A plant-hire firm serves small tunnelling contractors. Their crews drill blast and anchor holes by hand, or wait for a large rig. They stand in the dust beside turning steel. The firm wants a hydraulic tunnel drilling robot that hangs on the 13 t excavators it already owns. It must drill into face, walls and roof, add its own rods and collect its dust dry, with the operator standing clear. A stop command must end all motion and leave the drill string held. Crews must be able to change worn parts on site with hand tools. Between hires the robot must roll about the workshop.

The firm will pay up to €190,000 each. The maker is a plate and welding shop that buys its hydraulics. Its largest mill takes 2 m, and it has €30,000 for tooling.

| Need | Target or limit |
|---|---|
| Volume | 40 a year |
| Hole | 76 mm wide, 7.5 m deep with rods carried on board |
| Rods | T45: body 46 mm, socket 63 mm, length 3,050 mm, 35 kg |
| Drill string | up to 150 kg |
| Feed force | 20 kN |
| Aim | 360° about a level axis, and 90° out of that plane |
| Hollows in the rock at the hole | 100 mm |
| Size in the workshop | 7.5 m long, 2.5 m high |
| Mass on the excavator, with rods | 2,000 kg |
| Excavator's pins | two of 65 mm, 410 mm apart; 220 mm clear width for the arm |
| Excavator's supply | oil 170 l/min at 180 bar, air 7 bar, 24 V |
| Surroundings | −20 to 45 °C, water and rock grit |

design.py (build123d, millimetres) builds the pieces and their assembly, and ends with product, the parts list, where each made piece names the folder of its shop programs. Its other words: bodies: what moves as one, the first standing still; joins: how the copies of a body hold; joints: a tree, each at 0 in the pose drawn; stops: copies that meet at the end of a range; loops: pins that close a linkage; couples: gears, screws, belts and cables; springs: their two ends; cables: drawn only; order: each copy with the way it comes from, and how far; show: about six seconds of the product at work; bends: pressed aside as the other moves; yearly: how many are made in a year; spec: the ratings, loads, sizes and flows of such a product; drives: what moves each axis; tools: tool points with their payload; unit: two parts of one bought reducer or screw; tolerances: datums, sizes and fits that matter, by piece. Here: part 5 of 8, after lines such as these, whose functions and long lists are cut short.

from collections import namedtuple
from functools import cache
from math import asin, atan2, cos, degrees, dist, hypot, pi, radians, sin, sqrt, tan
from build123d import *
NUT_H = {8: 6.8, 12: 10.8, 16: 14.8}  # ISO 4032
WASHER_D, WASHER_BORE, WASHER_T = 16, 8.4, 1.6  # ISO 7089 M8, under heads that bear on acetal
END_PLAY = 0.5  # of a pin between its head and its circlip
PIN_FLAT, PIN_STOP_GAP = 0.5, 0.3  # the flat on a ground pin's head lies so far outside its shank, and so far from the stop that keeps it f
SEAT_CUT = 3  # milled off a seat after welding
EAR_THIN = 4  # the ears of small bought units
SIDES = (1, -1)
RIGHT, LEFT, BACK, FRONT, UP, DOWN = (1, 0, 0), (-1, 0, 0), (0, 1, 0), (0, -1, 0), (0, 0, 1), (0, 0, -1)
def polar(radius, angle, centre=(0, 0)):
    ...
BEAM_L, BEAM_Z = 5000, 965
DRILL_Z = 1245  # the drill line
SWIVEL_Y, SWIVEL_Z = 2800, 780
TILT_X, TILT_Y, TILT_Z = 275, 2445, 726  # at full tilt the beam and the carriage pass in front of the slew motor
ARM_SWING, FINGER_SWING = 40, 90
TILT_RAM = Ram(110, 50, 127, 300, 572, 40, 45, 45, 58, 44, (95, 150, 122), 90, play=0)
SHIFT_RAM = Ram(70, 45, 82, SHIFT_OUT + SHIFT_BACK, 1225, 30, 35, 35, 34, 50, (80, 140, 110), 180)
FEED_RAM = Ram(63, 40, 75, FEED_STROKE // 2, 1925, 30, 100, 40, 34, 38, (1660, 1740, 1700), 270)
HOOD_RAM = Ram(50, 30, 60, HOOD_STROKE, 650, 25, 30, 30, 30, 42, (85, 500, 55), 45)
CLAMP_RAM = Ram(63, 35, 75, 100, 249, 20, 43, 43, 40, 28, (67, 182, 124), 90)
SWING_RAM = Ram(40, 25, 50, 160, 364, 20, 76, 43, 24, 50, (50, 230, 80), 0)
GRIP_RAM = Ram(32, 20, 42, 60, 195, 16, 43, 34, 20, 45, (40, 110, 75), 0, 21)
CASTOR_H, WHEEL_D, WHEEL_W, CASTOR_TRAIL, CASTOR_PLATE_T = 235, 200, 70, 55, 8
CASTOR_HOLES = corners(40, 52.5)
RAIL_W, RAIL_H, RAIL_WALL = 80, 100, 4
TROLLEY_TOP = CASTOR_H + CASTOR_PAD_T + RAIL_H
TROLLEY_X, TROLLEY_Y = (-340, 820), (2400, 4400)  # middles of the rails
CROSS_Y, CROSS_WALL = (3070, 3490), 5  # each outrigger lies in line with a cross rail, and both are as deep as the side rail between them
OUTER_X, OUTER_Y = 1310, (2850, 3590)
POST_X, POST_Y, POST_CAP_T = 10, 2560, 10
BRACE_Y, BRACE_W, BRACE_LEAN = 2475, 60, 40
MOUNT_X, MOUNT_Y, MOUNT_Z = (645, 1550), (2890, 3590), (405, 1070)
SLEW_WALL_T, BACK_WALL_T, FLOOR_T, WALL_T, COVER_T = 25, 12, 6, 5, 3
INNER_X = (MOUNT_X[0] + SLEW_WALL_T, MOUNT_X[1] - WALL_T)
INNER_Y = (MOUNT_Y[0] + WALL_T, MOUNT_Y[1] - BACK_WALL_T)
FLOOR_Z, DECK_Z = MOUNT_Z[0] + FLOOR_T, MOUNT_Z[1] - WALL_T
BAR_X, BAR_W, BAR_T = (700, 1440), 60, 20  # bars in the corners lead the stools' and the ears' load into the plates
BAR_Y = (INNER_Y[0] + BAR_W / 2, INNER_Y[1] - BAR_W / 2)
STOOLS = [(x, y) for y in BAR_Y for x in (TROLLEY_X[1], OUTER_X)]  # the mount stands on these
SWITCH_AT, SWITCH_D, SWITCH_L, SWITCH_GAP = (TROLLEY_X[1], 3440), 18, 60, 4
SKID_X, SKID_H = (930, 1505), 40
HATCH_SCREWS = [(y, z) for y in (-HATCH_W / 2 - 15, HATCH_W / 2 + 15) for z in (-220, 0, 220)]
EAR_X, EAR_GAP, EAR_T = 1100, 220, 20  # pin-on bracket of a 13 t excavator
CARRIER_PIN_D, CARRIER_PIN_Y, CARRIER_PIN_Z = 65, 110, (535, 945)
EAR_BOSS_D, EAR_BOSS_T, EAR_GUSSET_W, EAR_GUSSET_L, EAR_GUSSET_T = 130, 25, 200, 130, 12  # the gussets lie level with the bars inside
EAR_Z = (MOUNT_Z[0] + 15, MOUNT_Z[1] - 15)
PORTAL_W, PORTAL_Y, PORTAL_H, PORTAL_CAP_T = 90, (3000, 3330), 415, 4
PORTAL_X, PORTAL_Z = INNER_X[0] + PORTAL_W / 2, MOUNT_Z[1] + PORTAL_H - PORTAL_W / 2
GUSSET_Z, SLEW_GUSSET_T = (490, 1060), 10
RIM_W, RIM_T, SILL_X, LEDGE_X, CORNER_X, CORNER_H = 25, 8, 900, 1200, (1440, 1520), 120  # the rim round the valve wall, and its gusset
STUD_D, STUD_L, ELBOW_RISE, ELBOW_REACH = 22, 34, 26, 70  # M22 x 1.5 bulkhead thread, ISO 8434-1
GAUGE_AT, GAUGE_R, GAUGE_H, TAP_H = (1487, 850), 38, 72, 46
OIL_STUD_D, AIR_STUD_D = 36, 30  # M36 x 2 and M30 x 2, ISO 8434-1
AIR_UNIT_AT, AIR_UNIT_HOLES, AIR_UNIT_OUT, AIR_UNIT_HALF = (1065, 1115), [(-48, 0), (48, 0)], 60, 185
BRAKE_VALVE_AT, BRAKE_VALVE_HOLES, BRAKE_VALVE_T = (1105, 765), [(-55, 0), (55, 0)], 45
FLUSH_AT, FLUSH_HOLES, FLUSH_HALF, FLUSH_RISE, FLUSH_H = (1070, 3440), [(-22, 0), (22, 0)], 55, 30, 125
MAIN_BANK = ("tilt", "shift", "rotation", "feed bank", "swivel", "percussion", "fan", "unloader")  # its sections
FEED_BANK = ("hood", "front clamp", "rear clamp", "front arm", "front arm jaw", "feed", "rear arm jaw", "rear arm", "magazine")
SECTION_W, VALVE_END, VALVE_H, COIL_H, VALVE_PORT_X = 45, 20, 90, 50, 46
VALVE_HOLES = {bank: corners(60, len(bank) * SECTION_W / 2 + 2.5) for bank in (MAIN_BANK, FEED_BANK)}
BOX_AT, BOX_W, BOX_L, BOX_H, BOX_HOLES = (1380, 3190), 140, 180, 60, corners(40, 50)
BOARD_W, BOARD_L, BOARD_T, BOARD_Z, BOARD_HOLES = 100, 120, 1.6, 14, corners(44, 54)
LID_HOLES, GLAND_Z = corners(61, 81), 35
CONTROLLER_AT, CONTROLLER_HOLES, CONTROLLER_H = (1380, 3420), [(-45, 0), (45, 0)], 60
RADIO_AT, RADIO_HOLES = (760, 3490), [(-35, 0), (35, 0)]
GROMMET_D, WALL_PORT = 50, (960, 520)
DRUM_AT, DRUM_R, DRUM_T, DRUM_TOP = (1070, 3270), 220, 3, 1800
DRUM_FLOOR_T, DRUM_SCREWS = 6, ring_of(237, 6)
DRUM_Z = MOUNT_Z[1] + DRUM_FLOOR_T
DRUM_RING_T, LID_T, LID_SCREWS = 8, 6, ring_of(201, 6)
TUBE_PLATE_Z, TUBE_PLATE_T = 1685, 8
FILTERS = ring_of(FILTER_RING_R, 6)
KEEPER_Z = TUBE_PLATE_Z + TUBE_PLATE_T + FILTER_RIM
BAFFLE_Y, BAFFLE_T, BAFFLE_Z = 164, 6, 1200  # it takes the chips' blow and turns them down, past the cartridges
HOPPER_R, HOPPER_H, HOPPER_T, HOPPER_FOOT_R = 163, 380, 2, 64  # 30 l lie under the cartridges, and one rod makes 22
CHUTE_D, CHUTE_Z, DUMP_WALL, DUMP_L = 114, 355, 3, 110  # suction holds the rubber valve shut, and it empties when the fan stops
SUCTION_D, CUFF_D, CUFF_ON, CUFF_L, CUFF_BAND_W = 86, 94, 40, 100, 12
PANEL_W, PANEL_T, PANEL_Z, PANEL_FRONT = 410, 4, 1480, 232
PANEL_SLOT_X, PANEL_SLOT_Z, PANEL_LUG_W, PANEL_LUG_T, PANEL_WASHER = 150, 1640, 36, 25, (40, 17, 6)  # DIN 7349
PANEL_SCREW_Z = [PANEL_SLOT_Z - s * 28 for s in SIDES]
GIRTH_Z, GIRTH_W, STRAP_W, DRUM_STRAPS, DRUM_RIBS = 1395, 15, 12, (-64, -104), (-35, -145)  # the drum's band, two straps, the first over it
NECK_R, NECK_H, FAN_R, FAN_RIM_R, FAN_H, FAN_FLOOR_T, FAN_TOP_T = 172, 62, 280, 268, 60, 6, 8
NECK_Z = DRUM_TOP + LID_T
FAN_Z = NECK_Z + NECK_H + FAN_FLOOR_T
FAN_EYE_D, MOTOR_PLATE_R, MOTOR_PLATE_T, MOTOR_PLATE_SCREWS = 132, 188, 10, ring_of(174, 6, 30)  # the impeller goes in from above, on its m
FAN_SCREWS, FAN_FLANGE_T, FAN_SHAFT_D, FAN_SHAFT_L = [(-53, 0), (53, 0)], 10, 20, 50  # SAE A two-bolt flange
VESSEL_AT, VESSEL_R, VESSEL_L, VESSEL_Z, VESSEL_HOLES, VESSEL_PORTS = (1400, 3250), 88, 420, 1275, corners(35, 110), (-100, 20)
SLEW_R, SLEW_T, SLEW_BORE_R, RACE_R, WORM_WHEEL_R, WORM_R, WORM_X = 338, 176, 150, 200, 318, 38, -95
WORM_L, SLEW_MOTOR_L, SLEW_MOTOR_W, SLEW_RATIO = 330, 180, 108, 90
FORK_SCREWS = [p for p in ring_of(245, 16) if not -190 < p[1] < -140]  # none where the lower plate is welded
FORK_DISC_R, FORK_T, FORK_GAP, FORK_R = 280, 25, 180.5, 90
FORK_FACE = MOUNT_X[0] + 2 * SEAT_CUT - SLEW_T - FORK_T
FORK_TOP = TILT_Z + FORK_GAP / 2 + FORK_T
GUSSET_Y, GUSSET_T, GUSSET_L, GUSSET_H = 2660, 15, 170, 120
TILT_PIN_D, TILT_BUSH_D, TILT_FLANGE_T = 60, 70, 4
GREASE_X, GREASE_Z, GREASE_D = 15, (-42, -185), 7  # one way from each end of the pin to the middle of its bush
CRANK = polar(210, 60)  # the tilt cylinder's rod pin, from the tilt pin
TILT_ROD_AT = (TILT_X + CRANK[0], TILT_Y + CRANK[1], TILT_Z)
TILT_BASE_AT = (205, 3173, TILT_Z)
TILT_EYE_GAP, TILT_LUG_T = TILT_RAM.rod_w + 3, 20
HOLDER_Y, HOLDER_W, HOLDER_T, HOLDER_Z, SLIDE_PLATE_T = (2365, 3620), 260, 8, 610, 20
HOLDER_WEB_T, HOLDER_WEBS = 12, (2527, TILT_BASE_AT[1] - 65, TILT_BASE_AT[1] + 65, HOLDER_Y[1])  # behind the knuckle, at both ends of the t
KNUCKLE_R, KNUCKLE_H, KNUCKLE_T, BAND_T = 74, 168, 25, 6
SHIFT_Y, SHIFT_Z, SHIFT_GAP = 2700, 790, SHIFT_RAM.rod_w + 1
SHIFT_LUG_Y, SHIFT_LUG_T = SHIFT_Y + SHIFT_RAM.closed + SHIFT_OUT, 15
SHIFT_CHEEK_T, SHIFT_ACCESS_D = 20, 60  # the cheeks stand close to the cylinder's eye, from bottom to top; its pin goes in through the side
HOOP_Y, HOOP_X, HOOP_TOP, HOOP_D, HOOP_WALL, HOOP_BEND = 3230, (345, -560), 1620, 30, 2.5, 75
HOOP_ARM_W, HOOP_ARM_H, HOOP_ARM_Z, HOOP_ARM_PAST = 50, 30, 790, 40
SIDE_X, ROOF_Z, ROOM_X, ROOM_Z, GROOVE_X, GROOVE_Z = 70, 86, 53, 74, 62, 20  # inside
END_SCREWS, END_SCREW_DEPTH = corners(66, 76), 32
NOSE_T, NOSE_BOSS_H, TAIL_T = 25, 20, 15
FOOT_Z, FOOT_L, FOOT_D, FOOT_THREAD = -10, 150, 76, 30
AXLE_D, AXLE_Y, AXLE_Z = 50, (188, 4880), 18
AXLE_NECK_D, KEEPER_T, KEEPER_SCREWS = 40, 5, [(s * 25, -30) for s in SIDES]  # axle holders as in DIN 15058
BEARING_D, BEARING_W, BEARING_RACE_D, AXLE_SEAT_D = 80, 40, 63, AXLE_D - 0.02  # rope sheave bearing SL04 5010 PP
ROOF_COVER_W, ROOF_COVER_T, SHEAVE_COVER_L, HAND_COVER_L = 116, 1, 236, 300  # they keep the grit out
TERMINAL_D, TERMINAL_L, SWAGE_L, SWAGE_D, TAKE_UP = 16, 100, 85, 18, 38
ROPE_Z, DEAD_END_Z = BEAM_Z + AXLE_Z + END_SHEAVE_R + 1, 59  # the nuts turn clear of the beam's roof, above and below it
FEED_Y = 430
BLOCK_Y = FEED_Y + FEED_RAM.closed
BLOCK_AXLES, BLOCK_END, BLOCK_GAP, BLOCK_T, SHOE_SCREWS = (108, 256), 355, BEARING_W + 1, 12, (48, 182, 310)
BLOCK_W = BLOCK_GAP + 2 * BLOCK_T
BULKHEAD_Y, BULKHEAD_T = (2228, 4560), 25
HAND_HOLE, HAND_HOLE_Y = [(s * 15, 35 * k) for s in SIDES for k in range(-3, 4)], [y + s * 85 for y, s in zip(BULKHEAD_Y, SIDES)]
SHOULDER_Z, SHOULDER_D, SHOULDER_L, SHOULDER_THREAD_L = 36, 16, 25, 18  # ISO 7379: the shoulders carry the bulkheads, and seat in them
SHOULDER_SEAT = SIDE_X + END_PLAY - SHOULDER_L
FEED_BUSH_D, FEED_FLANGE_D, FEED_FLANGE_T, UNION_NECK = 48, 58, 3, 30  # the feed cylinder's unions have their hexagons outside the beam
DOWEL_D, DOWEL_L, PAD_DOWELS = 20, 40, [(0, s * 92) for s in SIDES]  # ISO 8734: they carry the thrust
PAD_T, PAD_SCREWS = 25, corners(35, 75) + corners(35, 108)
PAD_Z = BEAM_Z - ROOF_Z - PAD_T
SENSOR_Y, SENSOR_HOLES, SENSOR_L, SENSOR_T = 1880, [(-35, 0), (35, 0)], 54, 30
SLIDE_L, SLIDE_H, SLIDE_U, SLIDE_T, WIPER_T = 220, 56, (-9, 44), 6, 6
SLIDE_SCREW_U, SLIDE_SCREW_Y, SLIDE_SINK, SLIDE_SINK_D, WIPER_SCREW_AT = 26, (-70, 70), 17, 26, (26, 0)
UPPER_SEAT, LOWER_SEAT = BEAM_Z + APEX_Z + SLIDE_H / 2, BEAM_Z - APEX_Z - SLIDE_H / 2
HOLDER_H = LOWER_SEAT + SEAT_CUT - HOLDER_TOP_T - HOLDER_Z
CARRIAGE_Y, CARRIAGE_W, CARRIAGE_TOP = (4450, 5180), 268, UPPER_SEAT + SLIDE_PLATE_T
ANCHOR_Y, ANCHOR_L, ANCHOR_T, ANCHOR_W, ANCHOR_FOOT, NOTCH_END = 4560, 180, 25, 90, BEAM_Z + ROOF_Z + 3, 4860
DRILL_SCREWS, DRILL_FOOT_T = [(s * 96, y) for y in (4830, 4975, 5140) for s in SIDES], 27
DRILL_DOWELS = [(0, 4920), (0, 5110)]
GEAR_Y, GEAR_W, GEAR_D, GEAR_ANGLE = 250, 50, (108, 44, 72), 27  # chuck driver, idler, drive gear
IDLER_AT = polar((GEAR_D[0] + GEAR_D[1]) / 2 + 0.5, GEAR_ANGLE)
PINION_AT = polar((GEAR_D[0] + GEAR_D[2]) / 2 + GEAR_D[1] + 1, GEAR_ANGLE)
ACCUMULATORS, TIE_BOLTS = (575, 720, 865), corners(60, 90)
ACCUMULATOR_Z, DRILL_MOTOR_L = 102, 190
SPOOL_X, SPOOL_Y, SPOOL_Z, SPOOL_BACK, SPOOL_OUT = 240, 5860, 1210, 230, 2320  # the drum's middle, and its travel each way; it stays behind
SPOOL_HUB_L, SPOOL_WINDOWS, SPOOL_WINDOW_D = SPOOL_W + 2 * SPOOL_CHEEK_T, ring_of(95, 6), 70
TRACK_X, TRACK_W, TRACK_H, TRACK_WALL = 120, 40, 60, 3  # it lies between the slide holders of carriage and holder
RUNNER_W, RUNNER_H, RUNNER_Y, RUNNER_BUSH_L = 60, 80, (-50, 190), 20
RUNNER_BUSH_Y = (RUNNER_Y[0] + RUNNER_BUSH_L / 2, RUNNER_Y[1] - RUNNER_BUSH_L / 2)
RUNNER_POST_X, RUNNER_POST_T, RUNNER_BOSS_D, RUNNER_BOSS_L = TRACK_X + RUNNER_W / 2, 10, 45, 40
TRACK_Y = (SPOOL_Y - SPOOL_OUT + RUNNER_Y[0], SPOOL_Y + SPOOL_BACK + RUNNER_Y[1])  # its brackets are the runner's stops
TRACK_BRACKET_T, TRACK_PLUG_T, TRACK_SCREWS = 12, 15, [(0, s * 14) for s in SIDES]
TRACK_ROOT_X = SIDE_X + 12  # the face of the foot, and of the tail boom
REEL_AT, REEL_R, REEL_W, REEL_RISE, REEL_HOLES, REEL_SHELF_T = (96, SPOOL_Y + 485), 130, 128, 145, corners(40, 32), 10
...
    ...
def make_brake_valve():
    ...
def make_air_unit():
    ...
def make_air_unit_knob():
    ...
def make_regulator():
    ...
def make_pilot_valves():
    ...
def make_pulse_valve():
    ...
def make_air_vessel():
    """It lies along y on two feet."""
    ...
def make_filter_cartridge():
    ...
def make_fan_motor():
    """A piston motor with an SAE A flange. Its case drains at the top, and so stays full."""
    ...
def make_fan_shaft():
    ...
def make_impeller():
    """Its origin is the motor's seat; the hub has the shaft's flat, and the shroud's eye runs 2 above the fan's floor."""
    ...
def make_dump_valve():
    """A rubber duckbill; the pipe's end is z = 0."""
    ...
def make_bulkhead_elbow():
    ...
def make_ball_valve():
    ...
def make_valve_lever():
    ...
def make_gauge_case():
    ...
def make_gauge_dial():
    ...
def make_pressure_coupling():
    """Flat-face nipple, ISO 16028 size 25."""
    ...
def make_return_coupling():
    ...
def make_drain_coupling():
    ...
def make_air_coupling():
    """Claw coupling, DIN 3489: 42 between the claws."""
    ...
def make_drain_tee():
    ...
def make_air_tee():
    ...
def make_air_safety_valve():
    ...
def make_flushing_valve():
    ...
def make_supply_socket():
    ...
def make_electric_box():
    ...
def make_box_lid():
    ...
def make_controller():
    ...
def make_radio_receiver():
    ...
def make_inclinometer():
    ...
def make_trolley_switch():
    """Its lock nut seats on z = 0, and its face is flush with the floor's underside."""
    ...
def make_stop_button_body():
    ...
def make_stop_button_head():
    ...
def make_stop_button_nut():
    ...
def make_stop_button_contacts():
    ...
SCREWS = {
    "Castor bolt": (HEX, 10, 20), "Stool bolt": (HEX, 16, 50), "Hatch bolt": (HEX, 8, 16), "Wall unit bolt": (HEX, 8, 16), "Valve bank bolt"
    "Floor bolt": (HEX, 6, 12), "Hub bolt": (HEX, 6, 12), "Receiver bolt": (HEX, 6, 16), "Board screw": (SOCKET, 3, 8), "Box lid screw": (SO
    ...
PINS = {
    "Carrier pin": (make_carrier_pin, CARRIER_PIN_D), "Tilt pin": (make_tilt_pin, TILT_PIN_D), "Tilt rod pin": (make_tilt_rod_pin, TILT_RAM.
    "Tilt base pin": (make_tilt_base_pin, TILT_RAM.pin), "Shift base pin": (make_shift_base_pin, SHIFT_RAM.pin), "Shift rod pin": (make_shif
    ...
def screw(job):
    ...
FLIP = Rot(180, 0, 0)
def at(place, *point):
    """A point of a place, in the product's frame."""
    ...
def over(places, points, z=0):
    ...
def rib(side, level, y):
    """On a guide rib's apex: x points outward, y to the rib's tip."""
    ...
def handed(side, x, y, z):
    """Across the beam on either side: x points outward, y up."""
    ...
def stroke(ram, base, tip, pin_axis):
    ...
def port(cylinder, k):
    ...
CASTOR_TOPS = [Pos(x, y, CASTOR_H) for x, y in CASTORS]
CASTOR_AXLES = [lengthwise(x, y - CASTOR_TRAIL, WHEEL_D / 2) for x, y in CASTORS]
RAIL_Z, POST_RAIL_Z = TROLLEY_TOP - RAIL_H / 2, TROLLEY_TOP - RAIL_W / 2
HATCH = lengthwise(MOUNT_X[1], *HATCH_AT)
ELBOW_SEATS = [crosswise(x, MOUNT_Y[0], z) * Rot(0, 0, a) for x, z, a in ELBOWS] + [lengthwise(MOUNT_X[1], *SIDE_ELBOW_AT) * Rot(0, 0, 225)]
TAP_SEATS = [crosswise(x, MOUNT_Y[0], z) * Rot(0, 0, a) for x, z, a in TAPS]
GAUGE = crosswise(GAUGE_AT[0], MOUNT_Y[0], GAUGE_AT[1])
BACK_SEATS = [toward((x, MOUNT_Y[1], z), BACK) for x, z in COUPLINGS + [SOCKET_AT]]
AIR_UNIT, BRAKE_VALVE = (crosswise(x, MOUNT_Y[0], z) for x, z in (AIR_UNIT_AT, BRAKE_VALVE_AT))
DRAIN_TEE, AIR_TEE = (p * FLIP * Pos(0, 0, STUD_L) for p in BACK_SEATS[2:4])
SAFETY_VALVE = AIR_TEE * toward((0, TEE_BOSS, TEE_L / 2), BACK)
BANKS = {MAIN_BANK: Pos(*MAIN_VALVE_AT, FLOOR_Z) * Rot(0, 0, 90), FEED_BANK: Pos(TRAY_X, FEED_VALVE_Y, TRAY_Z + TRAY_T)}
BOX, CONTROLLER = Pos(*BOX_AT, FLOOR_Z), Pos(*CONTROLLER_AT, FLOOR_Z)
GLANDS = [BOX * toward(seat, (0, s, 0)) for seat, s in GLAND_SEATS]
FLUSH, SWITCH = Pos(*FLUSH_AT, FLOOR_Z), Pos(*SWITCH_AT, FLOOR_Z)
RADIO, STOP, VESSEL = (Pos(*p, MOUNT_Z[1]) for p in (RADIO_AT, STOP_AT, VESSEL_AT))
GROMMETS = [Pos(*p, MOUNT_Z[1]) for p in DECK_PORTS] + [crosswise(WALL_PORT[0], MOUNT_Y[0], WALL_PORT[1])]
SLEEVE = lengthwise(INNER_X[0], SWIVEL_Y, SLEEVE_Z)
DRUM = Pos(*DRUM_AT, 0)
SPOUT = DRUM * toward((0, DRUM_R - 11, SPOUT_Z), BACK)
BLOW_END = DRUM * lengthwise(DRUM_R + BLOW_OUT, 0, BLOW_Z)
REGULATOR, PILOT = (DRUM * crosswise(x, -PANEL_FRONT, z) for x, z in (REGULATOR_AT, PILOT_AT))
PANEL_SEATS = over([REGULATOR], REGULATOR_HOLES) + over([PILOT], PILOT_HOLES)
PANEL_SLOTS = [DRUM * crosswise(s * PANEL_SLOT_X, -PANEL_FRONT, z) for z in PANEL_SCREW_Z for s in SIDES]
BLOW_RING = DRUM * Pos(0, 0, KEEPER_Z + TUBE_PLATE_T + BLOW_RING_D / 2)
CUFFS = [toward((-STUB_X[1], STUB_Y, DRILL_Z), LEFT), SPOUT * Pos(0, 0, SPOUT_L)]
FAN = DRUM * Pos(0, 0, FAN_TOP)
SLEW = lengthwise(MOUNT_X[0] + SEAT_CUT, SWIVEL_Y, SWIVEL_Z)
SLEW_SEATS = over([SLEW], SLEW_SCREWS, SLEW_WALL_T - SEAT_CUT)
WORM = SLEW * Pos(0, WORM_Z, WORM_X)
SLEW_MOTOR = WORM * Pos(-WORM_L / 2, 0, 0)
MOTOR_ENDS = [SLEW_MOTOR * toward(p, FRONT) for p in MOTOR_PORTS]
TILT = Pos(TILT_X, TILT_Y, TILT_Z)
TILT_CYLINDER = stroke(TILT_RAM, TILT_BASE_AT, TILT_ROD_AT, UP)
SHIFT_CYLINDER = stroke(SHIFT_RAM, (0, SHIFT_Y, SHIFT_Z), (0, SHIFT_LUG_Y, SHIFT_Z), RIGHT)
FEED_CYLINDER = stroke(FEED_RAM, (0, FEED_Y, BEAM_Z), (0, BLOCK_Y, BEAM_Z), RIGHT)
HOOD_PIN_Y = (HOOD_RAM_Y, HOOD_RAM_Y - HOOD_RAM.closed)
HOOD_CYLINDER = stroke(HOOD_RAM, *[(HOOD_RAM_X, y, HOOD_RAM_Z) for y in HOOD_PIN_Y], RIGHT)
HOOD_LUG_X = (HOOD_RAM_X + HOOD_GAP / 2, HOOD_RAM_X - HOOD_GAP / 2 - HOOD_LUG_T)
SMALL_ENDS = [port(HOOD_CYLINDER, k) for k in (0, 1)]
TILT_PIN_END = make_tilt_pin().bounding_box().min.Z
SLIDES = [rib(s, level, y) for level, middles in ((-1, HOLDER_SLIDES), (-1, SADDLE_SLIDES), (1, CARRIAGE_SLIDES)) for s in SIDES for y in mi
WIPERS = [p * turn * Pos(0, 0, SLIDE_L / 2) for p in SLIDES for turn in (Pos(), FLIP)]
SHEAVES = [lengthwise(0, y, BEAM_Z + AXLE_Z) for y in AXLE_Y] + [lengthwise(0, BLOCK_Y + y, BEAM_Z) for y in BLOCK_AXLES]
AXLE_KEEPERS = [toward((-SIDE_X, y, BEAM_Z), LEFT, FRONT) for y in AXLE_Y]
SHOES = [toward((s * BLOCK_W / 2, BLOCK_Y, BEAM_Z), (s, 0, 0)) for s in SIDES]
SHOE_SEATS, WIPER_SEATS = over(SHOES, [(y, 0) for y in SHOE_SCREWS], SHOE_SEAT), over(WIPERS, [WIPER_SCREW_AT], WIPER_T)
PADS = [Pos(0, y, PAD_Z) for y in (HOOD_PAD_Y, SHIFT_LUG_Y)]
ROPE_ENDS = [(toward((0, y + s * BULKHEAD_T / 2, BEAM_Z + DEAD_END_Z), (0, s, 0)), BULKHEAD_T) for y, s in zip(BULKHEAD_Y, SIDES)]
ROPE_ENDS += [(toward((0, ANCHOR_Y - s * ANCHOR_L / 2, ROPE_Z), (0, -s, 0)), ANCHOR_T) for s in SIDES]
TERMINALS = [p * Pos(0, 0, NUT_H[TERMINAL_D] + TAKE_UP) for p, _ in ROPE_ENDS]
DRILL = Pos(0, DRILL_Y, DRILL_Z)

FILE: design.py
HOSE_CLAMPS = [Pos(SPOOL_X, HOSE_SEAT_Y, HOSE_SEAT_Z), Pos(*FORK_SHELF_AT) * Rot(0, 0, FORK_SHELF_TURN) * FLIP]  # the hoses pass each toward its -y
SPOOL, RUNNER = lengthwise(SPOOL_X, SPOOL_Y, SPOOL_Z), toward((TRACK_X, SPOOL_Y, BEAM_Z), BACK)
TRACK_ENDS = [toward((TRACK_X, y, BEAM_Z), way) for y, way in zip(TRACK_Y, (FRONT, BACK))]
TRACK_FOOT, REEL = lengthwise(SIDE_X, TRACK_Y[0], BEAM_Z), Pos(*REEL_AT, REEL_Z)
ROPE_EYE = toward((RUNNER_POST_X, SPOOL_Y + ROPE_EYE_Y, REEL_Z + REEL_RISE), LEFT)
GEARS = [DRILL * toward((x, GEAR_Y, z), BACK) for x, z in (IDLER_AT, PINION_AT)]
SENSOR = lengthwise(SIDE_X, SENSOR_Y, BEAM_Z)
FOOT_PLATES = [toward((-SIDE_X, y, BEAM_Z), LEFT) for y in FEET_Y]

CLAMPS = [crosswise(0, y, DRILL_Z) for y in CLAMP_Y]
LEVERS = [handed(s, LEVER_X, y, DRILL_Z + LEVER_Z) for y in CLAMP_Y for s in SIDES]
COLUMNS = [Pos(s * (LEG_X + LEG_T + COLUMN_W / 2), LEG_Y[0] + COLUMN_L / 2, 0) for s in SIDES]
JAWS = [p * Pos(LEVER_HALF - WEB_T, -LEVER_Z, -JAW_T / 2) for p in LEVERS]
ARMS = [crosswise(ARM_X, y, ARM_Z) * Rot(0, 0, ARM_ANGLE) for y in ARM_Y]
BRACKETS = [crosswise(ARM_X, y, ARM_Z) for y in ARM_Y]
FINGERS = over(ARMS, [FINGER_AT])
PLATES_Z, OUTWARD = (LEVER_GAP / 2, -LEVER_W / 2), Rot(0, 90, 0)


def along_y(place, point):
    """A pin that lies along the beam, through a point of a plate."""
    return crosswise(*at(place, *point, 0))


EARS = [along_y(p, LEVER_EAR) for p in LEVERS]
LINK_PINS = [along_y(p, (LINK_AT[0], s * LINK_AT[1])) for p, s in zip(LEVERS, 2 * SIDES)]
CLAMP_CYLINDERS = [stroke(CLAMP_RAM, at(EARS[k + 1], 0, 0, 0), at(EARS[k], 0, 0, 0), FRONT) for k in (0, 2)]
SWING_CYLINDERS = [stroke(SWING_RAM, at(b, *SWING_BASE, 0), at(a, *SWING_EYE, 0), FRONT) for a, b in zip(ARMS, BRACKETS)]
GRIP_CYLINDERS = [stroke(GRIP_RAM, at(a, *GRIP_BASE, 0), at(f, *FINGER_TAIL, 0), FRONT) for a, f in zip(ARMS, FINGERS)]
STOP_SCREW_OUT = CHEEK_X + STOP_GAP + SCREWS["Lever stop screw"][2] - LEVER_X
ARM_STOPS = [p * Rot(0, 0, -ARM_SWING) * Pos(0, ARM_STOP_V, 0) * OUTWARD for p in ARMS]
ACTUATOR = toward((SHAFT_AT[0], CUP_Y[1] + CUP_T, SHAFT_AT[1]), BACK)


def magazine(y):
    return crosswise(SHAFT_AT[0], y, SHAFT_AT[1])


def cup_ring(k):
    """The upper end of its gap just clears a rod on its way out."""
    u, v = polar(1, ARM_ANGLE + degrees(asin((ROD_END_R[k] + CUP_PLAY) / (CUP_R[k] - CUP_WALL))) - CUP_GAP / 2)
    return toward((SHAFT_AT[0], CUP_Y[k], SHAFT_AT[1]), (0, SIDES[k], 0), (u, 0, v))


GATES = [magazine(CUP_Y[k] + s * (GATE_BOSS_L + GATE_T / 2)) * Rot(0, 0, ARM_ANGLE) * Pos(*gate_shift(k), 0) for k, s in enumerate(SIDES)]
GATE_PINS = [toward(at(p, *GATE_PIVOT, 0), (0, -s, 0)) for p, s in zip(GATES, SIDES)]  # z points to the cup's plate
SPRING_FEET = [p * Pos(SPRING_AT[0], SPRING_AT[1] - SPRING_L, 0) * Rot(0, s * 90, 0) for p, s in zip(GATES, SIDES)]

PIN_HEADS = {
    "Carrier pin": [lengthwise(EAR_X + EAR_GAP / 2 + EAR_T + EAR_BOSS_T, MOUNT_Y[1] + CARRIER_PIN_Y, z) for z in CARRIER_PIN_Z],
    "Tilt pin": [Pos(TILT_X, TILT_Y, FORK_TOP)],
    "Tilt rod pin": [Pos(*TILT_ROD_AT[:2], FORK_TOP)],
    "Tilt base pin": [Pos(*TILT_BASE_AT) * Pos(0, 0, TILT_EYE_GAP / 2 + TILT_LUG_T) * Rot(0, 0, -90)],
    "Shift base pin": [toward((-SHIFT_GAP / 2 - SHIFT_CHEEK_T, SHIFT_Y, SHIFT_Z), LEFT, FRONT)],
    "Shift rod pin": [lengthwise(SHIFT_GAP / 2 + SHIFT_LUG_T, SHIFT_LUG_Y, SHIFT_Z) * Rot(0, 0, 180)],
    "Feed base pin": [toward((-SIDE_X - FEED_FLANGE_T, FEED_Y, BEAM_Z), LEFT)],
    "Hood pin": [lengthwise(HOOD_LUG_X[0] + HOOD_LUG_T, y, HOOD_RAM_Z) for y in HOOD_PIN_Y],
    "Lever pivot pin": [along_y(p, (0, 0)) * FLIP * Pos(0, 0, CHEEK_GAP / 2 + CHEEK_T) for p in LEVERS],
    "Eye pin": [p * Pos(0, 0, LEVER_W / 2) for p in EARS + over(ARMS, [SWING_EYE])] + [p * Pos(0, 0, LEVER_W - GATE_T / 2) for p in GATE_PINS],
    "Link pin": [p * Pos(0, 0, LEVER_W / 2) for p in LINK_PINS + FINGERS + over(ARMS, [GRIP_BASE])],
    "Arm pivot pin": over(BRACKETS, [(0, 0)], CHEEK_GAP / 2 + BRACKET_T),
    "Swing base pin": over(BRACKETS, [SWING_BASE], CHEEK_GAP / 2 + BRACKET_T),
    "Jaw tail pin": over(FINGERS, [FINGER_TAIL], GRIP_RAM.rod_w / 2),
    "Hose drum pin": [SPOOL * Pos(0, 0, SPOOL_HUB_L / 2 + END_PLAY)],
}
PIN_STOPS = [p * Pos(0, -PINS[job][1] / 2 - PIN_FLAT - PIN_STOP_GAP, 0)
             for job in ("Tilt pin", "Tilt rod pin", "Tilt base pin", "Shift base pin", "Shift rod pin", "Carrier pin") for p in PIN_HEADS[job]]


if __name__ == "__main__":
    assembly = Compound(children=[
        *[lengthwise(TROLLEY_X[0] - RAIL_W / 2, y, RAIL_Z) * make_trolley_end_rail() for y in TROLLEY_Y],  # Trolley end rail
        *[toward((x, TROLLEY_Y[0] + RAIL_W / 2, RAIL_Z), BACK) * make_trolley_side_rail() for x in TROLLEY_X],  # Trolley side rail
        *[lengthwise(TROLLEY_X[0] + RAIL_W / 2, y, RAIL_Z) * make_trolley_cross_rail() for y in CROSS_Y],  # Trolley cross rail
        *[lengthwise(TROLLEY_X[1] + RAIL_W / 2, y, RAIL_Z) * make_trolley_outrigger() for y in CROSS_Y],  # Trolley outrigger
        toward((OUTER_X, OUTER_Y[0], RAIL_Z), BACK) * make_trolley_outer_rail(),  # Trolley outer rail-1
        toward((POST_X, TROLLEY_Y[0] + RAIL_W / 2, POST_RAIL_Z), BACK) * make_trolley_post_rail(),  # Trolley post rail-1
        Pos(POST_X, POST_Y, TROLLEY_TOP + POST_CAP_T) * make_trolley_post(),  # Trolley post-1
        *[Pos(POST_X, POST_Y, z) * make_trolley_post_cap() for z in (HOLDER_Z - 1 - POST_CAP_T, TROLLEY_TOP)],  # Trolley post cap
        Pos(TROLLEY_X[0], BRACE_Y, TROLLEY_TOP) * Rot(0, BRACE_LEAN, 0) * make_trolley_brace(),  # Trolley brace-1
        *[Pos(x, y, MOUNT_Z[0]) * make_trolley_stool() for x, y in STOOLS],  # Trolley stool
        Pos(*SWITCH_AT, TROLLEY_TOP) * make_trolley_flag(),  # Trolley flag-1
        *[p * make_castor_pad() for p in CASTOR_TOPS],  # Castor pad
        *[p * make_castor_plate() for p in CASTOR_TOPS],  # Castor plate
        *[p * make_castor_fork() for p in CASTOR_TOPS],  # Castor fork
        *[p * make_castor_wheel() for p in CASTOR_AXLES],  # Castor wheel
        *[p * make_castor_tyre() for p in CASTOR_AXLES],  # Castor tyre
        *[p * FLIP * screw("Castor bolt") for p in over(CASTOR_TOPS, CASTOR_HOLES, -CASTOR_PLATE_T)],  # Castor bolt

        SLEW * Pos(0, 0, -SEAT_CUT) * make_slew_wall(),  # Slew wall-1
        Pos(INNER_X[0], INNER_Y[0], MOUNT_Z[0]) * make_mount_floor(),  # Mount floor-1
        Pos(INNER_X[0], INNER_Y[0], DECK_Z) * make_mount_deck(),  # Mount deck-1
        crosswise(INNER_X[0], INNER_Y[0], MOUNT_Z[0]) * make_valve_wall(),  # Valve wall-1
        crosswise(INNER_X[0], MOUNT_Y[1], MOUNT_Z[0]) * make_mount_back_wall(),  # Mount back wall-1
        lengthwise(INNER_X[1], MOUNT_Y[0], MOUNT_Z[0]) * make_hatch_wall(),  # Hatch wall-1
        *[Pos(INNER_X[0], MOUNT_Y[0], z) * make_slew_gusset() for z in GUSSET_Z],  # Slew gusset
        Pos(SILL_X, MOUNT_Y[0] - RIM_W, MOUNT_Z[0]) * make_mount_sill(),  # Mount sill-1
        Pos(LEDGE_X, MOUNT_Y[0] - RIM_W, MOUNT_Z[1] - RIM_T) * make_mount_ledge(),  # Mount ledge-1
        toward((MOUNT_X[1] - RIM_T, MOUNT_Y[0], MOUNT_Z[0] + RIM_T), RIGHT, UP) * make_mount_jamb(),  # Mount jamb-1
        crosswise(CORNER_X[0], MOUNT_Y[0], MOUNT_Z[1] - RIM_T) * make_ledge_gusset(),  # Ledge gusset-1
        *[toward((x, MOUNT_Y[0], MOUNT_Z[0] - SKID_H / 2), BACK) * make_mount_skid() for x in SKID_X],  # Mount skid
        *[lengthwise(EAR_X + x, MOUNT_Y[1], EAR_Z[0]) * make_carrier_ear() for x in (EAR_GAP / 2, -EAR_GAP / 2 - EAR_T)],  # Carrier ear
        *[toward((EAR_X + s * (EAR_GAP / 2 + EAR_T), MOUNT_Y[1] + CARRIER_PIN_Y, z), (s, 0, 0)) * make_ear_boss() for s in SIDES for z in CARRIER_PIN_Z],  # Ear boss
        *[toward((EAR_X + s * (EAR_GAP / 2 + EAR_T), MOUNT_Y[1], z + (up - s) * EAR_GUSSET_T / 2), (0, 0, s), (s, 0, 0)) * make_ear_gusset() for s in SIDES for z, up in zip(EAR_Z, SIDES)],  # Ear gusset
        *[Pos(BAR_X[0], y, z) * make_mount_bar() for y, z in ((BAR_Y[0], FLOOR_Z), (BAR_Y[1], FLOOR_Z), (BAR_Y[1], DECK_Z - BAR_T))],  # Mount bar

        *[Pos(PORTAL_X, y, MOUNT_Z[1]) * Rot(0, 0, a) * Pos(0, PORTAL_W / 2, 0) * make_portal_leg() for y, a in zip(PORTAL_Y, (0, 180))],  # Portal leg
        crosswise(PORTAL_X, PORTAL_Y[1] - PORTAL_CAP_T, PORTAL_Z) * make_portal_top(),  # Portal top-1
        *[crosswise(PORTAL_X, y, PORTAL_Z) * make_portal_cap() for y in (PORTAL_Y[0] + PORTAL_CAP_T, PORTAL_Y[1])],  # Portal cap
        *[Pos(x, y, FLOOR_Z + BAR_T) * screw("Stool bolt") for x, y in STOOLS],  # Stool bolt
        *[p * FLIP * make_nut(8, True) for p in over([HATCH], HATCH_SCREWS, -WALL_T)],  # Hatch nut
        HATCH * make_hatch_cover(),  # Hatch cover-1
        *[p * screw("Hatch bolt") for p in over([HATCH], HATCH_SCREWS, COVER_T)],  # Hatch bolt
        *[p * make_bulkhead_elbow() for p in ELBOW_SEATS],  # Bulkhead elbow
        *[p * make_ball_valve() for p in TAP_SEATS],  # Ball valve
        *[p * Pos(0, 0, TAP_H) * make_valve_lever() for p in TAP_SEATS],  # Ball valve lever
        GAUGE * make_gauge_case(),  # Gauge case-1
        GAUGE * Pos(0, 0, GAUGE_H) * make_gauge_dial(),  # Gauge dial-1
        BACK_SEATS[0] * make_pressure_coupling(),  # Pressure coupling-1
        BACK_SEATS[1] * make_return_coupling(),  # Return coupling-1
        BACK_SEATS[2] * make_drain_coupling(),  # Drain coupling-1
        BACK_SEATS[3] * make_air_coupling(),  # Air coupling-1
        BACK_SEATS[-1] * make_supply_socket(),  # Supply socket-1
        *[p * FLIP * Pos(0, 0, t) * make_nut(STUD_D) for t, seats in ((WALL_T, ELBOW_SEATS + TAP_SEATS + [GAUGE]), (BACK_WALL_T, BACK_SEATS[2::2])) for p in seats],  # Bulkhead nut
        *[p * FLIP * Pos(0, 0, BACK_WALL_T) * make_nut(OIL_STUD_D) for p in BACK_SEATS[:2]],  # Coupling nut
        BACK_SEATS[3] * FLIP * Pos(0, 0, BACK_WALL_T) * make_nut(AIR_STUD_D),  # Air coupling nut-1
        DRAIN_TEE * make_drain_tee(),  # Drain tee-1
        AIR_TEE * make_air_tee(),  # Air tee-1
        SAFETY_VALVE * make_air_safety_valve(),  # Air safety valve-1
        AIR_UNIT * make_air_unit(),  # Air unit-1
        AIR_UNIT * toward((0, -42, AIR_UNIT_OUT), FRONT) * make_air_unit_knob(),  # Air unit knob-1
        BRAKE_VALVE * make_brake_valve(),  # Swivel brake valve-1
        *[p * FLIP * screw("Wall unit bolt") for p in over([AIR_UNIT], AIR_UNIT_HOLES, -WALL_T) + over([BRAKE_VALVE], BRAKE_VALVE_HOLES, -WALL_T)],  # Wall unit bolt
        BANKS[MAIN_BANK] * make_valve_bank(MAIN_BANK),  # Main valve bank-1
        BANKS[MAIN_BANK] * Pos(0, 0, VALVE_H) * make_valve_coils(MAIN_BANK),  # Main valve coils-1
        BANKS[FEED_BANK] * make_valve_bank(FEED_BANK),  # Feed valve bank-1
        BANKS[FEED_BANK] * Pos(0, 0, VALVE_H) * make_valve_coils(FEED_BANK),  # Feed valve coils-1
        *[p * FLIP * screw("Valve bank bolt") for bank, t in zip(BANKS, (FLOOR_T, TRAY_T)) for p in over([BANKS[bank]], VALVE_HOLES[bank], -t)],  # Valve bank bolt
        BOX * make_electric_box(),  # Electric box-1
        BOX * Pos(0, 0, BOARD_Z) * make_stop_board(),  # Stop board-1
        *[p * screw("Board screw") for p in over([BOX], BOARD_HOLES, BOARD_Z + BOARD_T)],  # Board screw
        *[p * make_gland() for p in GLANDS],  # Cable gland
        BOX * Pos(0, 0, BOX_H) * make_box_lid(),  # Electric box lid-1
        *[p * screw("Box lid screw") for p in over([BOX], LID_HOLES, BOX_H + EAR_THIN)],  # Box lid screw
        CONTROLLER * make_controller(),  # Controller-1
        FLUSH * make_flushing_valve(),  # Flushing valve-1
        SWITCH * make_trolley_switch(),  # Trolley switch-1
        *[p * FLIP * screw("Floor bolt") for seat, feet in ((BOX, BOX_HOLES), (CONTROLLER, CONTROLLER_HOLES), (FLUSH, FLUSH_HOLES)) for p in over([seat], feet, -FLOOR_T)],  # Floor bolt
        RADIO * make_radio_receiver(),  # Radio receiver-1
        *[p * FLIP * screw("Receiver bolt") for p in over([RADIO], RADIO_HOLES, -WALL_T)],  # Receiver bolt
        STOP * make_stop_button_body(),  # Stop button body-1
        STOP * make_stop_button_head(),  # Stop button head-1
        STOP * make_stop_button_nut(),  # Stop button nut-1
        STOP * make_stop_button_contacts(),  # Stop button contacts-1
        *[p * make_grommet(GROMMET_D, WALL_T) for p in GROMMETS],  # Grommet
        SLEEVE * make_hose_sleeve(),  # Hose sleeve-1

        DRUM * Pos(0, 0, MOUNT_Z[1]) * make_drum_floor(),  # Drum floor-1
        DRUM * Pos(0, 0, DRUM_Z) * make_drum_shell(),  # Drum shell-1
        DRUM * Pos(0, 0, TUBE_PLATE_Z) * make_tube_plate(),  # Tube plate-1
        DRUM * Pos(0, 0, DRUM_TOP - DRUM_RING_T) * make_drum_ring(),  # Drum ring-1
        SPOUT * make_drum_spout(),  # Drum spout-1
        DRUM * crosswise(0, BAFFLE_Y, BAFFLE_Z) * make_drum_baffle(),  # Drum baffle-1
        DRUM * Pos(0, 0, MOUNT_Z[1] - HOPPER_H) * make_drum_hopper(),  # Drum hopper-1
        DRUM * Pos(0, 0, CHUTE_Z) * make_drum_chute(),  # Drum chute-1
        BLOW_END * make_blow_pipe(),  # Blow pipe-1
        DRUM * Pos(0, 0, PANEL_Z) * make_drum_panel(),  # Drum panel-1
        *[DRUM * Pos(0, 0, z) * Rot(0, a, 0) * Pos(0, 0, -PANEL_LUG_T / 2) * make_panel_lug() for z in PANEL_SCREW_Z for a in (0, 180)],  # Panel lug
        *[p * make_washer(*PANEL_WASHER) for p in PANEL_SLOTS],  # Panel washer
        *[p * Pos(0, 0, PANEL_WASHER[2]) * screw("Panel bolt") for p in PANEL_SLOTS],  # Panel bolt
        DRUM * Pos(0, 0, GIRTH_Z) * make_drum_band(),  # Drum band-1
        *[DRUM * Rot(0, 0, a) * toward((DRUM_R, STRAP_W / 2, DRUM_Z), RIGHT, UP) * make_drum_strap() for a in DRUM_STRAPS],  # Drum strap
        *[DRUM * Rot(0, 0, a) * toward((DRUM_R, -RIM_T / 2, DRUM_Z), BACK, UP) * make_drum_rib() for a in DRUM_RIBS],  # Drum rib
        *[p * FLIP * Pos(0, 0, PANEL_T) * make_nut(6, True) for p in PANEL_SEATS],  # Panel nut
        *[p * screw("Drum bolt") for p in over([DRUM], DRUM_SCREWS, DRUM_Z)],  # Drum bolt
        *[p * FLIP * make_nut(10, True) for p in over([DRUM], DRUM_SCREWS, DECK_Z)],  # Drum nut
        *[p * make_filter_cartridge() for p in over([DRUM], FILTERS, TUBE_PLATE_Z + TUBE_PLATE_T)],  # Filter cartridge
        DRUM * Pos(0, 0, KEEPER_Z) * make_filter_keeper(),  # Filter keeper-1
        BLOW_RING * make_blow_ring(),  # Blow ring-1
        BLOW_RING * blow_ring_end(1) * make_blow_ring_cap(),  # Blow ring cap-1
        DRUM * Pos(0, 0, KEEPER_Z + TUBE_PLATE_T) * screw("Keeper bolt"),  # Keeper bolt-1
        DRUM * Pos(0, 0, DRUM_TOP) * make_drum_lid(),  # Drum lid-1
        DRUM * Pos(0, 0, NECK_Z) * make_fan_neck(),  # Fan neck-1
        DRUM * Pos(0, 0, NECK_Z + NECK_H) * make_fan_floor(),  # Fan floor-1
        DRUM * Pos(0, 0, FAN_Z) * Rot(0, 0, 90) * make_fan_rim(),  # Fan rim-1
        DRUM * crosswise(FAN_RIM_R, RIM_T / 2, FAN_Z) * make_fan_lug(),  # Fan lug-1
        DRUM * Pos(0, 0, FAN_Z + FAN_H) * make_fan_top(),  # Fan top-1
        FAN * Pos(0, 0, -MOTOR_PLATE_T) * make_fan_motor_plate(),  # Fan motor plate-1
        *[p * screw("Motor plate bolt") for p in over([FAN], MOTOR_PLATE_SCREWS)],  # Motor plate bolt
        *[p * screw("Drum lid screw") for p in over([DRUM], LID_SCREWS, NECK_Z)],  # Drum lid screw
        *[p * make_driver_tube() for p in over([DRUM], LID_SCREWS, FAN_Z)],  # Driver tube
        FAN * make_fan_motor(),  # Fan motor-1
        FAN * make_fan_shaft(),  # Fan motor shaft-1
        *[p * screw("Fan motor bolt") for p in over([FAN], FAN_SCREWS, FAN_FLANGE_T)],  # Fan motor bolt
        FAN * make_impeller(),  # Impeller-1
        FAN * FLIP * Pos(0, 0, FAN_SHAFT_L + 5) * screw("Impeller bolt"),  # Impeller bolt-1
        DRUM * Pos(0, 0, CHUTE_Z) * make_dump_valve(),  # Dump valve-1
        DRUM * Pos(0, 0, CHUTE_Z + CUFF_BAND_W) * make_hose_band(CHUTE_D / 2 + DUMP_WALL, CUFF_BAND_W),  # Dump valve band-1
        *[p * make_hose_cuff() for p in CUFFS],  # Hose cuff
        *[p * Pos(0, 0, -CUFF_ON / 2 - CUFF_BAND_W / 2) * make_hose_band(CUFF_D / 2, CUFF_BAND_W) for p in CUFFS],  # Cuff band
        BLOW_END * make_pulse_valve(),  # Pulse valve-1
        REGULATOR * make_regulator(),  # Filter regulator-1
        PILOT * make_pilot_valves(),  # Fan valve block-1
        *[p * Pos(0, 0, EAR_THIN) * screw("Panel screw") for p in PANEL_SEATS],  # Panel screw
        VESSEL * make_air_vessel(),  # Air vessel-1
        *[p * FLIP * screw("Vessel bolt") for p in over([VESSEL], VESSEL_HOLES, -WALL_T)],  # Vessel bolt

        SLEW * make_slew_housing(),  # Slew housing-1
        SLEW * make_slew_ring(),  # Slew ring-1
        WORM * OUTWARD * make_slew_worm(),  # Slew worm-1
        SLEW_MOTOR * make_slew_motor(),  # Slew motor-1
        WORM * OUTWARD * Pos(0, 0, WORM_L / 2) * make_slew_encoder(),  # Slew encoder-1
        *[p * make_large_hose_end() for p in MOTOR_ENDS],  # Large hose end
        *[p * screw("Slew housing bolt") for p in SLEW_SEATS],  # Slew housing bolt
        *[p * FLIP * screw("Slew ring bolt") for p in over([SLEW], FORK_SCREWS, SEAT_CUT - SLEW_T - FORK_T)],  # Slew ring bolt
        lengthwise(FORK_FACE, SWIVEL_Y, SWIVEL_Z) * make_fork_disc(),  # Fork disc-1
        *[TILT * Pos(0, 0, z) * make_fork_plate() for z in (FORK_GAP / 2, -FORK_GAP / 2 - FORK_T)],  # Fork plate
        crosswise(FORK_FACE, GUSSET_Y + GUSSET_T, FORK_TOP) * make_fork_gusset(),  # Fork gusset-1
        *[TILT * Pos(*CRANK, z) * make_fork_boss() for z in (TILT_EYE_GAP / 2, -FORK_GAP / 2)],  # Fork boss
        *[p * make_pin_stop() for p in PIN_STOPS],  # Pin stop
        *[TILT * turn * Pos(0, 0, KNUCKLE_H / 2 + TILT_FLANGE_T + 0.125) * make_shim_ring() for turn in (Pos(), FLIP)],  # Shim ring
        *[PIN_HEADS["Tilt pin"][0] * p * make_grease_nipple() for p in (Pos(0, 0, 6), Pos(GREASE_X, 0, TILT_PIN_END) * FLIP)],  # Grease nipple
        TILT_CYLINDER.barrel * make_barrel(TILT_RAM),  # Tilt cylinder barrel-1
        TILT_CYLINDER.rod * make_piston_rod(TILT_RAM),  # Tilt cylinder rod-1

        Pos(0, HOLDER_Y[0], HOLDER_Z + HOLDER_H) * make_holder_top(),  # Holder top-1
        *[lengthwise(x, HOLDER_Y[0], HOLDER_Z) * make_holder_side() for x in (HOLDER_W / 2 - HOLDER_T, -HOLDER_W / 2)],  # Holder side
        Pos(0, HOLDER_Y[0], HOLDER_Z) * make_holder_bottom(),  # Holder bottom-1
        crosswise(0, HOLDER_Y[0] + HOLDER_T, HOLDER_Z) * make_holder_front(),  # Holder front-1
        *[crosswise(0, y, HOLDER_Z) * make_holder_web() for y in HOLDER_WEBS],  # Holder web
        *[TILT * Pos(0, 0, z) * make_knuckle_plate() for z in (KNUCKLE_H / 2 - KNUCKLE_T, -KNUCKLE_H / 2)],  # Knuckle plate
        TILT * Pos(0, 0, KNUCKLE_T - KNUCKLE_H / 2) * make_knuckle_band(),  # Knuckle band-1
        *[TILT * turn * Pos(0, 0, KNUCKLE_H / 2) * make_tilt_bush() for turn in (Pos(), FLIP)],  # Tilt bush
        *[toward((HOLDER_W / 2, TILT_BASE_AT[1], TILT_Z + z), UP, BACK) * make_tilt_lug() for z in (TILT_EYE_GAP / 2, -TILT_EYE_GAP / 2 - TILT_LUG_T)],  # Tilt lug
        *[lengthwise(x, SHIFT_Y, HOLDER_Z) * make_shift_cheek() for x in (SHIFT_GAP / 2, -SHIFT_GAP / 2 - SHIFT_CHEEK_T)],  # Shift cheek
        toward((HOLDER_W / 2, HOOP_Y, HOOP_ARM_Z), RIGHT) * make_short_hoop_arm(),  # Short hoop arm-1
        toward((-HOLDER_W / 2, HOOP_Y, HOOP_ARM_Z), LEFT) * make_long_hoop_arm(),  # Long hoop arm-1
        Pos(0, HOOP_Y, HOOP_ARM_Z) * make_hose_hoop(),  # Hose hoop-1
        crosswise(HOOP_X[1] + HOOP_D / 2, HOOP_Y + RIM_T / 2, HOOP_TOP - HOOP_D / 2) * make_hoop_brace(),  # Hoop brace-1
        *[crosswise(x, HOOP_Y - HOOP_ARM_W / 2, HOOP_ARM_Z) * screw("Hoop bolt") for x in HOOP_X],  # Hoop bolt
        *[toward((x, HOOP_Y + HOOP_ARM_W / 2, HOOP_ARM_Z), BACK) * make_nut(8) for x in HOOP_X],  # Hoop nut
        SHIFT_CYLINDER.barrel * make_barrel(SHIFT_RAM),  # Shift cylinder barrel-1
        SHIFT_CYLINDER.rod * make_piston_rod(SHIFT_RAM),  # Shift cylinder rod-1

        Pos(0, 0, BEAM_Z) * make_feed_beam(),  # Feed beam-1
        *[rib(s, level, y) * make_wear_strip() for y in (BEAM_L / 4, 3 * BEAM_L / 4) for level in SIDES for s in SIDES],  # Wear strip
        crosswise(0, 0, BEAM_Z) * make_nose_plate(),  # Nose plate-1
        *[p * make_nose_boss() for p in over([crosswise(0, 0, BEAM_Z)], END_SCREWS, NOSE_T)],  # Nose boss
        *[p * screw("Nose bolt") for p in over([crosswise(0, 0, BEAM_Z)], END_SCREWS, NOSE_T + NOSE_BOSS_H)],  # Nose bolt
        crosswise(0, -NOSE_T, BEAM_Z + FOOT_Z) * make_foot(),  # Foot-1
        crosswise(0, BEAM_L + TAIL_T, BEAM_Z) * make_tail_plate(),  # Tail plate-1
        *[toward((x, BEAM_L + TAIL_T, BEAM_Z + z), BACK) * screw("Tail bolt") for x, z in END_SCREWS],  # Tail bolt
        *[toward((s * x, y, z), way) * make_buffer() for x, y, z, way in BUFFERS for s in SIDES],  # Buffer
        *[p * make_end_sheave() for p in SHEAVES[:2]],  # End sheave
        *[p * Pos(0, AXLE_Z, 0) * make_end_axle() for p in AXLE_KEEPERS],  # End axle
        *[p * make_axle_keeper() for p in AXLE_KEEPERS],  # Axle keeper
        *[p * screw("Axle keeper bolt") for p in over(AXLE_KEEPERS, KEEPER_SCREWS, KEEPER_T)],  # Axle keeper bolt
        *[p * make_block_sheave() for p in SHEAVES[2:]],  # Block sheave
        *[p * make_bearing_outer_ring() for p in SHEAVES],  # Sheave bearing outer ring
        *[p * make_bearing_inner_ring() for p in SHEAVES],  # Sheave bearing inner ring
        *[p * turn * Pos(0, 0, BEARING_W / 2 + 0.5) * make_sheave_spacer() for p in SHEAVES[:2] for turn in (Pos(), FLIP)],  # Sheave spacer
        FEED_CYLINDER.barrel * make_barrel(FEED_RAM),  # Feed cylinder barrel-1
        FEED_CYLINDER.rod * make_piston_rod(FEED_RAM),  # Feed cylinder rod-1
        *[p * make_small_hose_end() for p in SMALL_ENDS],  # Small hose end
        *[port(FEED_CYLINDER, k) * make_long_hose_end() for k in (0, 1)],  # Long hose end
        *[port(c, 2) * make_sensor_plug() for c in (HOOD_CYLINDER, FEED_CYLINDER)],  # Sensor plug
        *[crosswise(0, y + BULKHEAD_T / 2, BEAM_Z) * make_bulkhead() for y in BULKHEAD_Y],  # Bulkhead
        *[toward((s * SHOULDER_SEAT, y, BEAM_Z + z * SHOULDER_Z), (s, 0, 0)) * make_shoulder_screw() for s in SIDES for y in BULKHEAD_Y for z in SIDES],  # Bulkhead bolt
        *[toward((s * SIDE_X, FEED_Y, BEAM_Z), (s, 0, 0)) * make_feed_pin_bush() for s in SIDES],  # Feed pin bush
        *[Pos(0, y, BEAM_Z + ROOF_Z) * make_sheave_cover() for y in AXLE_Y],  # Sheave cover
        *[Pos(0, y, BEAM_Z + ROOF_Z) * make_hand_hole_cover() for y in HAND_HOLE_Y],  # Hand hole cover
        *[Pos(x, y, BEAM_Z + ROOF_Z + ROOF_COVER_T) * screw("Roof cover screw") for x, y in ROOF_SCREWS],  # Roof cover screw
        *[p * make_dead_end_terminal() for p in TERMINALS[:2]],  # Dead end terminal
        *[p * make_rope_terminal() for p in TERMINALS[2:]],  # Rope terminal
        *[p * Pos(0, 0, z) * make_nut(TERMINAL_D) for p, wall in ROPE_ENDS for z in (0, -wall - NUT_H[TERMINAL_D])],  # Rope nut
        *[lengthwise(x, BLOCK_Y, BEAM_Z) * make_block_plate() for x in (BLOCK_GAP / 2, -BLOCK_W / 2)],  # Block plate
        crosswise(0, BLOCK_Y + BLOCK_END, BEAM_Z) * make_block_tie(),  # Block tie-1
        *[lengthwise(0.2 - BLOCK_W / 2, BLOCK_Y + y, BEAM_Z) * make_block_axle() for y in BLOCK_AXLES],  # Block axle
        lengthwise(0.2 - BLOCK_W / 2, BLOCK_Y, BEAM_Z) * make_block_pin(),  # Block pin-1
        *[p * make_block_shoe() for p in SHOES],  # Block shoe
        *[p * make_washer() for p in SHOE_SEATS],  # Shoe washer
        *[p * Pos(0, 0, WASHER_T) * screw("Shoe screw") for p in SHOE_SEATS],  # Shoe screw
        *[p * make_lug_pad() for p in PADS],  # Lug pad
        *[p * FLIP * screw("Pad bolt") for p in over(PADS, PAD_SCREWS)],  # Pad bolt
        *[p * make_shear_dowel() for p in over(PADS, PAD_DOWELS, PAD_T + ROOF_Z - ROOM_Z - DOWEL_L) + over([Pos()], DRILL_DOWELS, UPPER_SEAT)],  # Shear dowel
        *[lengthwise(x, SHIFT_LUG_Y, PAD_Z) * make_shift_lug() for x in (SHIFT_GAP / 2, -SHIFT_GAP / 2 - SHIFT_LUG_T)],  # Shift lug

        PADS[0] * Pos(0, 0, -HOOD_SHELF_T) * make_hood_lug_shelf(),  # Hood lug shelf-1
        *[lengthwise(x, HOOD_PAD_Y, PAD_Z - HOOD_SHELF_T) * make_hood_base_lug() for x in HOOD_LUG_X],  # Hood base lug
        HOOD_CYLINDER.barrel * make_barrel(HOOD_RAM),  # Hood cylinder barrel-1
        HOOD_CYLINDER.rod * make_piston_rod(HOOD_RAM),  # Hood cylinder rod-1
        SENSOR * make_inclinometer(),  # Inclinometer-1
        *[p * screw("Inclinometer screw") for p in over([SENSOR], SENSOR_HOLES, EAR_THIN)],  # Inclinometer screw
        *[p * make_slide_holder() for p in SLIDES],  # Slide holder
        *[p * make_slide() for p in SLIDES],  # Slide
        *[p * make_wiper() for p in WIPERS],  # Wiper
        *[p * make_washer() for p in WIPER_SEATS],  # Wiper washer
        *[p * Pos(0, 0, WASHER_T) * screw("Wiper bolt") for p in WIPER_SEATS],  # Wiper bolt
        *[p * toward((SLIDE_SCREW_U, SLIDE_SINK - SLIDE_H / 2, z), FRONT) * screw("Slide holder screw") for p in SLIDES for z in SLIDE_SCREW_Y],  # Slide holder screw

        Pos(0, CARRIAGE_Y[0], UPPER_SEAT) * make_carriage_plate(),  # Carriage plate-1
        *[crosswise(0, ANCHOR_Y + y, ROPE_Z) * make_rope_anchor() for y in (ANCHOR_T - ANCHOR_L / 2, ANCHOR_L / 2)],  # Rope anchor
        DRILL * make_drill_body(),  # Rock drill body-1
        DRILL * toward((0, 0, 0), BACK) * make_drill_shank(),  # Rock drill shank-1
        GEARS[0] * make_drill_idler(),  # Rock drill idler-1
        GEARS[1] * make_drill_drive_gear(),  # Rock drill drive gear-1
        DRILL * toward((0, PISTON_Y, 0), BACK) * make_drill_piston(),  # Rock drill piston-1
        GEARS[1] * Pos(0, 0, CASE_Y[1] - GEAR_Y) * make_drill_motor(),  # Rock drill motor-1
        *[DRILL * Pos(0, y, ACCUMULATOR_Z) * make_accumulator() for y in ACCUMULATORS],  # Rock drill accumulator
        *[DRILL * toward((x, CASE_Y[0], z), BACK) * make_tie_bolt() for x, z in TIE_BOLTS],  # Rock drill tie bolt
        *[Pos(x, y, CARRIAGE_TOP + DRILL_FOOT_T) * screw("Drill bolt") for x, y in DRILL_SCREWS],  # Drill bolt

        lengthwise(CARRIAGE_W / 2 - 4 - TRACK_BRACKET_T, HOSE_SEAT_Y - HOSE_SEAT_W / 2, CARRIAGE_TOP) * make_hose_post(),  # Hose post-1
        HOSE_CLAMPS[0] * Pos(0, 0, -HOSE_SEAT_T) * make_hose_seat(),  # Hose seat-1
        Pos(*FORK_SHELF_AT) * make_fork_shelf(),  # Fork shelf-1
        *[p * make_hose_clamp() for p in HOSE_CLAMPS],  # Hose clamp
        *[p * FLIP * screw("Hose clamp bolt") for p in over(HOSE_CLAMPS, HOSE_CLAMP_HOLES, -HOSE_SEAT_T)],  # Hose clamp bolt
        crosswise(GUIDE_AT[0], HOOP_Y, GUIDE_AT[1]) * make_hose_guide(),  # Hose guide-1
        TRACK_FOOT * make_track_foot(),  # Track foot-1
        toward((TRACK_ROOT_X - RAIL_W / 2, BEAM_L + TAIL_T, BEAM_Z), BACK) * make_tail_boom(),  # Tail boom-1
        *[p * make_track_bracket() for p in TRACK_ENDS],  # Track bracket
        TRACK_ENDS[0] * FLIP * make_drum_track(),  # Drum track-1
        *[p * FLIP * make_track_plug() for p in TRACK_ENDS],  # Track plug
        *[p * screw("Track bolt") for p in over(TRACK_ENDS, TRACK_SCREWS, TRACK_BRACKET_T)],  # Track bolt
        RUNNER * Pos(0, 0, RUNNER_Y[0]) * make_runner_sleeve(),  # Runner sleeve-1
        *[RUNNER * Pos(0, 0, y - RUNNER_BUSH_L / 2) * make_runner_bush() for y in RUNNER_BUSH_Y],  # Runner bush
        *[toward((TRACK_X, SPOOL_Y + y, BEAM_Z + s * RUNNER_H / 2), (0, 0, s)) * screw("Runner screw") for s in SIDES for y in RUNNER_BUSH_Y],  # Runner screw
        lengthwise(RUNNER_POST_X, SPOOL_Y, SPOOL_Z) * make_runner_post(),  # Runner post-1
        SPOOL * FLIP * Pos(0, 0, SPOOL_HUB_L / 2 + END_PLAY) * make_runner_boss(),  # Runner boss-1
